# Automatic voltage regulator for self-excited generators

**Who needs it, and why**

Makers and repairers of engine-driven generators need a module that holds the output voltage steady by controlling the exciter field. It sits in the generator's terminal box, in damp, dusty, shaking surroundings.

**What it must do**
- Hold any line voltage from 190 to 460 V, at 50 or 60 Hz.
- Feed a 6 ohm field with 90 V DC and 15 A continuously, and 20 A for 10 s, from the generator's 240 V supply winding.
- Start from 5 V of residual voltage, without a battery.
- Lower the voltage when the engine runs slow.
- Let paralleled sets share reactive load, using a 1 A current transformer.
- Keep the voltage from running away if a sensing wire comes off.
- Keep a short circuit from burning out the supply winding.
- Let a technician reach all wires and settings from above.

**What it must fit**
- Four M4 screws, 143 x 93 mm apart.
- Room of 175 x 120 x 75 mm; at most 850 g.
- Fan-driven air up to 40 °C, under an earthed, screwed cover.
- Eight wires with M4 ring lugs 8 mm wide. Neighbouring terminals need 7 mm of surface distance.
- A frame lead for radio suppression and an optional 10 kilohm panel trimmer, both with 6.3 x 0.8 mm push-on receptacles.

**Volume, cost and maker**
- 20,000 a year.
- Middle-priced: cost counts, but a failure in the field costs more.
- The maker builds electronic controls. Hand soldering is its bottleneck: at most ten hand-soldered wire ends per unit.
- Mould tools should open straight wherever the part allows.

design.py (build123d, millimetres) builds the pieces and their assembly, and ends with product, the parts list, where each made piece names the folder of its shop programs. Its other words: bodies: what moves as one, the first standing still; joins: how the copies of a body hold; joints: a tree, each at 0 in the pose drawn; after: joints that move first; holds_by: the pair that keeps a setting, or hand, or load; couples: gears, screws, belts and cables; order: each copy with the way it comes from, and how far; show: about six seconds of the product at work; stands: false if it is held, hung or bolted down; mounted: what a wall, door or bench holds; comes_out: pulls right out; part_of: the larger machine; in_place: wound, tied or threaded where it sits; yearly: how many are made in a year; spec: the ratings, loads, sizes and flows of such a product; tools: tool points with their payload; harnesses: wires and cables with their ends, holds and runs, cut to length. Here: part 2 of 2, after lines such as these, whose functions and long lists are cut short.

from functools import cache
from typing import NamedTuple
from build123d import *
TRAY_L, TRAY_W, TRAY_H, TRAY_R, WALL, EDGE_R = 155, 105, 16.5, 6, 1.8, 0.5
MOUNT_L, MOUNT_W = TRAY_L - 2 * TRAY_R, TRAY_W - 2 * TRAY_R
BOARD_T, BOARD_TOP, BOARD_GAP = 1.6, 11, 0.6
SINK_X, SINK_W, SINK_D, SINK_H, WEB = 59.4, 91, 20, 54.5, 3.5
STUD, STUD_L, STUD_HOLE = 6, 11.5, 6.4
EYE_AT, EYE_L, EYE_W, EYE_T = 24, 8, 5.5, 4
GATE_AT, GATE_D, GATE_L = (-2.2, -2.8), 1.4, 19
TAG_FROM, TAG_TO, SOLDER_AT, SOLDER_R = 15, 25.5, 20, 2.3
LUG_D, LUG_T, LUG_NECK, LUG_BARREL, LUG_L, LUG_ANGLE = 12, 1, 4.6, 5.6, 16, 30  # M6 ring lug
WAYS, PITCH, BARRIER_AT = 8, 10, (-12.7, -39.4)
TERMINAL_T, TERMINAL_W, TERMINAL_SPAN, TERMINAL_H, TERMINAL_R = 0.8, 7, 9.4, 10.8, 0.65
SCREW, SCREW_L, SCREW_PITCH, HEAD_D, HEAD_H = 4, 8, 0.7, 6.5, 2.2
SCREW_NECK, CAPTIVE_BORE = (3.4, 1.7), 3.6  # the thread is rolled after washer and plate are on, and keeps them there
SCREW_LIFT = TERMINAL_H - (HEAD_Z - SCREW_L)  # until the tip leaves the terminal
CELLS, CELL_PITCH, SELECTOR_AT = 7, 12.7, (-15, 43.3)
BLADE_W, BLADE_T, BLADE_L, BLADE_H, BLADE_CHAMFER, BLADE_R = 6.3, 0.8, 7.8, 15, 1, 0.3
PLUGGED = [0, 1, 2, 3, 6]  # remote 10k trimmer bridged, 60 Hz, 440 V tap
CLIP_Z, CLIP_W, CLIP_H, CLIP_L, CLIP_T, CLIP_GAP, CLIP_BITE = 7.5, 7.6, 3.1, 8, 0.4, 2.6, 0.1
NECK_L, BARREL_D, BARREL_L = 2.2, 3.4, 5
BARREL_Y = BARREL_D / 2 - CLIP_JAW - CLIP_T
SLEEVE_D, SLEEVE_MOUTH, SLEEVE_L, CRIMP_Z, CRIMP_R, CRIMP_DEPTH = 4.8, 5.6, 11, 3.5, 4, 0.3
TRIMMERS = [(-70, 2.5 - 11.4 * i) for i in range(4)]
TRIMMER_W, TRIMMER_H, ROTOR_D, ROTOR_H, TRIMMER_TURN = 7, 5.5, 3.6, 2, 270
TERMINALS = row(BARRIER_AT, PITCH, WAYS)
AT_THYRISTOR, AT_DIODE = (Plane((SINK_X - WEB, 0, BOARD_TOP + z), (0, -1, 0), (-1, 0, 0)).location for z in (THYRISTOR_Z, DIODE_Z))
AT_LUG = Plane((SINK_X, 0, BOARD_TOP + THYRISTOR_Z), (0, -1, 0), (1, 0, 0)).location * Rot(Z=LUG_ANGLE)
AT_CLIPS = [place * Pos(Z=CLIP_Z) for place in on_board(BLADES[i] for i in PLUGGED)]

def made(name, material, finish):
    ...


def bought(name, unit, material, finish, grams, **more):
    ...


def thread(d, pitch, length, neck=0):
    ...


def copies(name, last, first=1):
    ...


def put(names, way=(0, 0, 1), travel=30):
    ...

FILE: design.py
def transformer_pieces(name, colour):
    return {**made(f"{name} case", "PBT-GF30 V0", f"{colour} plastic"),
            **made(f"{name} core", "electrical steel M400-50A", "steel"),
            **made(f"{name} yoke", "electrical steel M400-50A", "steel"),
            **made(f"{name} bobbin", "PPS-GF40", "black plastic"),
            **made(f"{name} primary", "copper winding", "copper"),
            **made(f"{name} secondary", "copper winding", "copper"),
            **made(f"{name} fill", "cast epoxy", "black plastic")}


def transformer_joins(name, pins):
    rear = len(pins) // 2
    return [*[[pin, f"{name} bobbin-1", "overmould"] for pin in pins],
            *[[pin, f"{name} primary-1", "solder"] for pin in pins[:rear]],
            *[[pin, f"{name} secondary-1", "solder"] for pin in pins[rear:]],
            [f"{name} core-1", f"{name} yoke-1", "glue"],  # cured under a clamp before casing, so that no air gap opens
            *[[f"{name} fill-1", f"{name} {piece}-1", "glue"] for piece in ("case", "core", "yoke", "bobbin", "primary", "secondary")]]


def transformer_steps(name, pins):
    return {"group": name, "steps": [
        {"put": [f"{name} bobbin-1"]}, put(pins, (0, 0, -1)),  # the bobbin leaves its mould with the pins in it
        {"put": [f"{name} primary-1"], "in_place": "wound"}, {"put": [f"{name} secondary-1"], "in_place": "wound"},
        put([f"{name} core-1"], (0, 1, 0)), put([f"{name} yoke-1"], (0, -1, 0)), put([f"{name} case-1"], travel=40),
        {"put": [f"{name} fill-1"], "in_place": "poured"}]}


def point(place, *local):
    return list((place * Pos(*local)).position)


def clip_end(n):
    return {"on": f"Blade-{PLUGGED[n - 1] + 1}", "drawn": f"Receptacle sleeve-{n}", "by": "spade 6.3", "out": [0, 0, 1],
            "at": point(AT_CLIPS[n - 1], 0, BARREL_Y, CLIP_L + NECK_L + SLEEVE_L)}


def pad_end(ref):
    return {"board": "Board-1", "ref": ref, "out": [0, 0, 1]}


def tag_end(device, at, out):
    return {"on": device, "by": "solder", "at": at, "out": out}


def arch(centre, radius, turn=0):
    """Points over the top of a jumper's loop."""
    return [point(Location(centre, (0, 0, turn)) * Rot(Y=angle), -radius, 0, 0) for angle in range(0, 181, 30)]


def lead(name, after, start, end, way, net, wire, amps):
    return {"name": name, "after": after, "ends": {"a": start, "b": end},
            "runs": [{"via": ["a", *way, "b"], "dressed": True}], "wires": [[net, "a.1", "b.1", wire, amps]]}


THYRISTOR = "stud thyristor TO-48, M6 anode stud, 1000 V 25 A, loss 7 W"
DIODE = "stud diode DO-5, M6 anode stud, 1000 V 40 A, loss 9 W"
FUSE_HOLDER = "open board holder for a 5 x 20 fuse, 22.5 pitch, 500 V 16 A"
SEMS = "sems terminal screw M4 x 8, cross recess, with captive spring washer and square clamp plate"
RECEPTACLE = "insulated push-on receptacle 6.3 x 0.8, blue, AWG16-14"
TRIMMER = "sealed cermet trimmer potentiometer 7 mm, single turn, "
SENSING_PINS, DROOP_PINS = copies("Pin", 8), copies("Pin", 12, 9)
CONTROLS = {"stab": ["Trimmer-1", "Trimmer rotor-1"], "volt": ["Voltage trimmer-1", "Voltage rotor-1"],
            "knee": ["Frequency trimmer-1", "Frequency rotor-1"], "droop": ["Trimmer-2", "Trimmer rotor-2"]}
CAPACITORS = [*copies("Bead capacitor", 2), *copies("Film capacitor", 2), "Snubber capacitor-1"]
SOLDERED = [*copies("Terminal", WAYS), *copies("Blade", CELLS), "Frame tab-1", *SENSING_PINS, *DROOP_PINS, *CAPACITORS,
            *copies("Fuse clip", 2), *[body for body, _ in CONTROLS.values()]]

product = {
    "name": "Generator automatic voltage regulator",
    "yearly": 20000,
    "part_of": "generator",
    "stands": False,
    "mounted": ["Tray-1"],
    "pieces": {
        **made("Tray", "ABS V0", "#dedbd6 plastic"),
        **made("Potting", "cast polyurethane", "#151517 plastic"),
        **made("Board", "FR4", "green plastic"),
        **made("Heat sink", "aluminium 6063-T6", "aluminium"),
        **made("Barrier body", "PBT-GF30 V0", "black plastic"),
        **made("Terminal", "brass C260", "tin"),
        **made("Selector housing", "PA6 V0", "#dcdcdc plastic"),
        **made("Blade", "brass C260", "tin"),
        **made("Frame tab", "brass C260", "tin"),
        **made("Pin", "brass C260", "tin"),
        **transformer_pieces("Sensing", "#a3322a"),
        **transformer_pieces("Droop", "#9c3d30"),
        "Sink screw": {"bought": "TAPPING 2.9x13"},
        "Stud nut": {"bought": "ISO4035 M6"},
        **bought("Sink washer", "spring lock washer M3, DIN 127 B, 3.1 x 6.2 x 0.8", "zinc steel", "zinc steel", 0.1),
        **bought("Stud washer", "conical spring washer M6, narrow, 6.4 x 12 x 1.4", "zinc steel", "zinc steel", 0.9),
        **bought("Terminal screw", SEMS, "steel", "nickel", 1.2, threads=thread(SCREW, SCREW_PITCH, SCREW_L, SCREW_NECK[1])),
        **bought("Terminal washer", SEMS, "steel", "nickel", 0.1),
        **bought("Clamp plate", SEMS, "steel", "nickel", 0.3),
        **bought("Thyristor", THYRISTOR, "copper", "nickel", 14, threads=thread(STUD, 1, STUD_L)),
        **bought("Thyristor glass", THYRISTOR, "glass", "#14142a plastic", 0.2),
        **bought("Diode", DIODE, "copper", "nickel", 17, threads=thread(STUD, 1, STUD_L)),
        **bought("Diode glass", DIODE, "glass", "#14141c plastic", 0.2),
        **bought("Ring lug", "crimp ring terminal M6, bare, AWG12-10", "copper, tinned", "tin", 1.8),
        **bought("Receptacle", RECEPTACLE, "brass", "tin", 0.7, flexible=True),
        **bought("Receptacle sleeve", RECEPTACLE, "pvc", "#0c46c0 plastic", 0.2),
        **bought("Trimmer", TRIMMER + "10k", "PBT", "#2a9be0 plastic", 0.4),
        **bought("Trimmer rotor", TRIMMER + "10k", "PBT", "#f0d848 plastic", 0.05),
        **bought("Voltage trimmer", TRIMMER + "20k", "PBT", "#2a9be0 plastic", 0.4),
        **bought("Voltage rotor", TRIMMER + "20k", "PBT", "#f0d848 plastic", 0.05),
        **bought("Frequency trimmer", TRIMMER + "25k", "PBT", "#1f74d0 plastic", 0.4),
        **bought("Frequency rotor", TRIMMER + "25k", "PBT", "#1f62c8 plastic", 0.05),
        **bought("Bead capacitor", "tantalum bead capacitor 10 uF 25 V", "epoxy", "#e09a30 plastic", 0.2),
        **bought("Film capacitor", "box film capacitor 330 nF 63 V, 5 mm pitch", "PBT", "#77777a plastic", 0.3),
        **bought("Snubber capacitor", "box film capacitor X2 100 nF 310 V, 15 mm pitch", "PBT", "#6a6f7a plastic", 1.5),
        **bought("Fuse holder", FUSE_HOLDER, "PBT", "black plastic", 1.2),
        **bought("Fuse clip", FUSE_HOLDER, "phosphor bronze", "tin", 0.3, flexible=True),
        **bought("Fuse", "ceramic fuse 5 x 20, quick-acting, 420 V 12.5 A", "ceramic", "nickel", 1.2),  # tube and brass caps as one
    },
    "bodies": {"frame": ["Tray-1"], **{name: [rotor] for name, (_, rotor) in CONTROLS.items()},
               **{f"screw {i}": [f"Terminal screw-{i}"] for i in range(1, WAYS + 1)},
               **{f"plate {i}": [f"Clamp plate-{i}", f"Terminal washer-{i}"] for i in range(1, WAYS + 1)}},
    "joins": [
        *[[copy, "Board-1", "solder"] for copy in SOLDERED],
        *[[copy, "Barrier body-1", "press"] for copy in copies("Terminal", WAYS)],
        *[[copy, "Selector housing-1", "press"] for copy in copies("Blade", CELLS)],
        *[[f"Receptacle-{n}", f"Blade-{i + 1}", "clamp"] for n, i in enumerate(PLUGGED, 1)],
        *[[copy, "Fuse-1", "clamp"] for copy in copies("Fuse clip", 2)],
        *transformer_joins("Sensing", SENSING_PINS), *transformer_joins("Droop", DROOP_PINS),
        *[["Potting-1", f"{name}-1", "glue"]  # the resins also bond to every small part that they wet
          for name in ("Tray", "Board", "Heat sink", "Sensing case", "Droop case", "Barrier body", "Selector housing", "Fuse holder")],
    ],
    "joints": [
        *[{"name": name, "type": "hinge", "on": "frame", "moves": name, "at": [*at, BOARD_TOP + TRIMMER_H - ROTOR_H / 2],
           "axis": [0, 0, -1], "range": [-TRIMMER_TURN / 2, TRIMMER_TURN / 2], "holds_by": pair}
          for (name, pair), at in zip(CONTROLS.items(), TRIMMERS)],
        *[{"name": f"screw {i}", "type": "screw", "on": "frame", "moves": f"screw {i}", "at": [*at, BOARD_TOP + TERMINAL_H],
           "axis": [0, 0, 1], "pitch": SCREW_PITCH, "range": [0, 360 * SCREW_LIFT / SCREW_PITCH], "comes_out": True}
          for i, at in enumerate(TERMINALS, 1)],
        *[{"name": f"plate {i}", "type": "slide", "on": "frame", "moves": f"plate {i}", "at": [*at, BOARD_TOP + TERMINAL_H],
           "axis": [0, 0, 1], "range": [0, SCREW_LIFT], "comes_out": True} for i, at in enumerate(TERMINALS, 1)],
    ],
    # each plate rides up on the start of its screw's thread, and the barriers keep it from turning
    "couples": [{"follows": f"plate {i}", "drive": f"screw {i}", "ratio": SCREW_PITCH / 360,
                 "between": [f"Clamp plate-{i}", f"Terminal screw-{i}"]} for i in range(1, WAYS + 1)],
    "order": [
        transformer_steps("Sensing", SENSING_PINS),
        transformer_steps("Droop", DROOP_PINS),
        {"group": "barrier", "steps": [
            {"put": ["Barrier body-1"]}, put(copies("Terminal", WAYS)),
            *[put([f"Terminal screw-{i}", f"Terminal washer-{i}", f"Clamp plate-{i}"]) for i in range(1, WAYS + 1)]]},
        {"group": "selector", "steps": [{"put": ["Selector housing-1"]}, put(copies("Blade", CELLS))]},
        {"group": "power stage", "steps": [  # the diode is tightened first, while a socket still has room on it
            {"put": ["Heat sink-1"]}, put(["Diode-1", "Diode glass-1"], (-1, 0, 0)),
            *[put([copy], (1, 0, 0)) for copy in ("Stud washer-2", "Stud nut-2")], put(["Thyristor-1", "Thyristor glass-1"], (-1, 0, 0)),
            *[put([copy], (1, 0, 0)) for copy in ("Ring lug-1", "Stud washer-1", "Stud nut-1")]]},
        {"put": ["Board-1"]}, put([*CAPACITORS, "Frame tab-1"]), *[put(pair) for pair in CONTROLS.values()],
        put(["Fuse holder-1", *copies("Fuse clip", 2)]),
        put(["@Sensing"]), put(["@Droop"]), put(["@barrier"]), put(["@selector"]), put(["@power stage"]),
        put(copies("Sink washer", 2), (0, 0, -1)), put(copies("Sink screw", 2), (0, 0, -1)),
        put(["Tray-1"], (0, 0, -1)), {"put": ["Potting-1"], "in_place": "poured"}, put(["Fuse-1"]),
        *[put([f"Receptacle-{n}", f"Receptacle sleeve-{n}"]) for n in range(1, len(PLUGGED) + 1)],
    ],
    "harnesses": [  # lug and receptacles are crimped to their leads on the bench, not after they are fitted
        lead("Cathode lead", "Sink screw-2", tag_end("Thyristor-1", point(AT_THYRISTOR, 0, -1.5, EYE_AT + 3.5), [-0.5, 0, -0.87]),
             pad_end("J3"), [41, [23.5, 0, 42], [24.5, 0.5, 35], [30, 3, 25]], "GND", "AWG14 red", 11),
        lead("Diode lead", "Sink screw-2", tag_end("Diode-1", point(AT_DIODE, 2, -BLADE_T / 2, SOLDER_AT + SOLDER_R), [0.1, -0.35, -0.93]),
             pad_end("J4"), [25, [34.7, -7.5, 26], [35.5, -12, 17]], "FP", "AWG14 red", 13),
        lead("Gate lead", "Sink screw-2", tag_end("Thyristor-1", point(AT_THYRISTOR, *GATE_AT, GATE_L), [-0.6, 0.4, -0.7]),
             pad_end("J5"), [46, [31.3, 5.5, 44], [27, 10, 39], [25.5, 17.5, 30.5]], "GATE", "AWG18 yellow", 0.1),
        lead("Sink lead", "Sink screw-2", {"on": "Thyristor-1", "drawn": "Ring lug-1", "by": "ring M6", "out": list(AT_LUG.x_axis.direction),
                                           "at": point(AT_LUG, LUG_L, 0, LUG_BARREL / 2)},
             pad_end("J6"), [36, [63.5, -21.5, 36.5], [65.5, -25, 25]], "FM", "AWG12 red", 15),
        lead("Remote jumper", "Receptacle-2", clip_end(1), clip_end(2),
             [50, *arch((-46, 43.4, 53), 7.5)], "REMOTE>GND", "AWG16 white", 0.01),
        lead("Frequency jumper", "Receptacle-4", clip_end(3), clip_end(4),
             [50, *arch((-21.5, 43.4, 53), 7.5)], "HZ>GND", "AWG16 white", 0.01),
        lead("Voltage jumper", "Sink screw-2", {**clip_end(5), "after": "Receptacle-5"}, pad_end("J7"),
             [86, *arch((29.8, 41.5, 57), 7.3, -22), [35.5, 38, 45], [32, 37, 26]], "TAP440>VS2", "AWG16 600 V white", 0.01),
    ],
    "show": [
        {"move": {f"screw {i}": 1080 for i in range(1, WAYS + 1)}, "seconds": 1.5},
        {"move": {f"screw {i}": 0 for i in range(1, WAYS + 1)}, "seconds": 1.5},
        {"move": {"volt": -135}, "seconds": 0.7}, {"move": {"volt": 40}, "seconds": 1},
        {"move": {"stab": 60}, "seconds": 0.6}, {"move": {"knee": -45, "droop": 70}, "seconds": 0.8},
    ],
    # it runs on 60 to 300 V, and at 50 or 60 Hz by its jumper; one rating of each is given
    "spec": {"volts": 240, "amps": 15, "hz": 50, "ka": 1, "watts_lost": 22, "cooling": "AF", "ip": "IP00",
             "size": [TRAY_L, TRAY_W, BOARD_TOP + SINK_H], "grams": 720,
             "swap": {"pull": [0, 0, 1], "grip": "Tray-1", "live": False, "tools": True},
             "mates": [["Tray-1", f"holes {MOUNT_L:g}x{MOUNT_W:g}"], ["Terminal-1", "M4"], ["Ring lug-1", "lug M6"],
                       ["Thyristor-1", "stud M6"], ["Fuse-1", "fuse 5x20"], ["Fuse holder-1", "holder 5x20"],
                       ["Sensing core-1", "EI core 42"], ["Sensing bobbin-1", "EI bobbin 42"],
                       ["Droop core-1", "EI core 30"], ["Droop bobbin-1", "EI bobbin 30"]]},
}
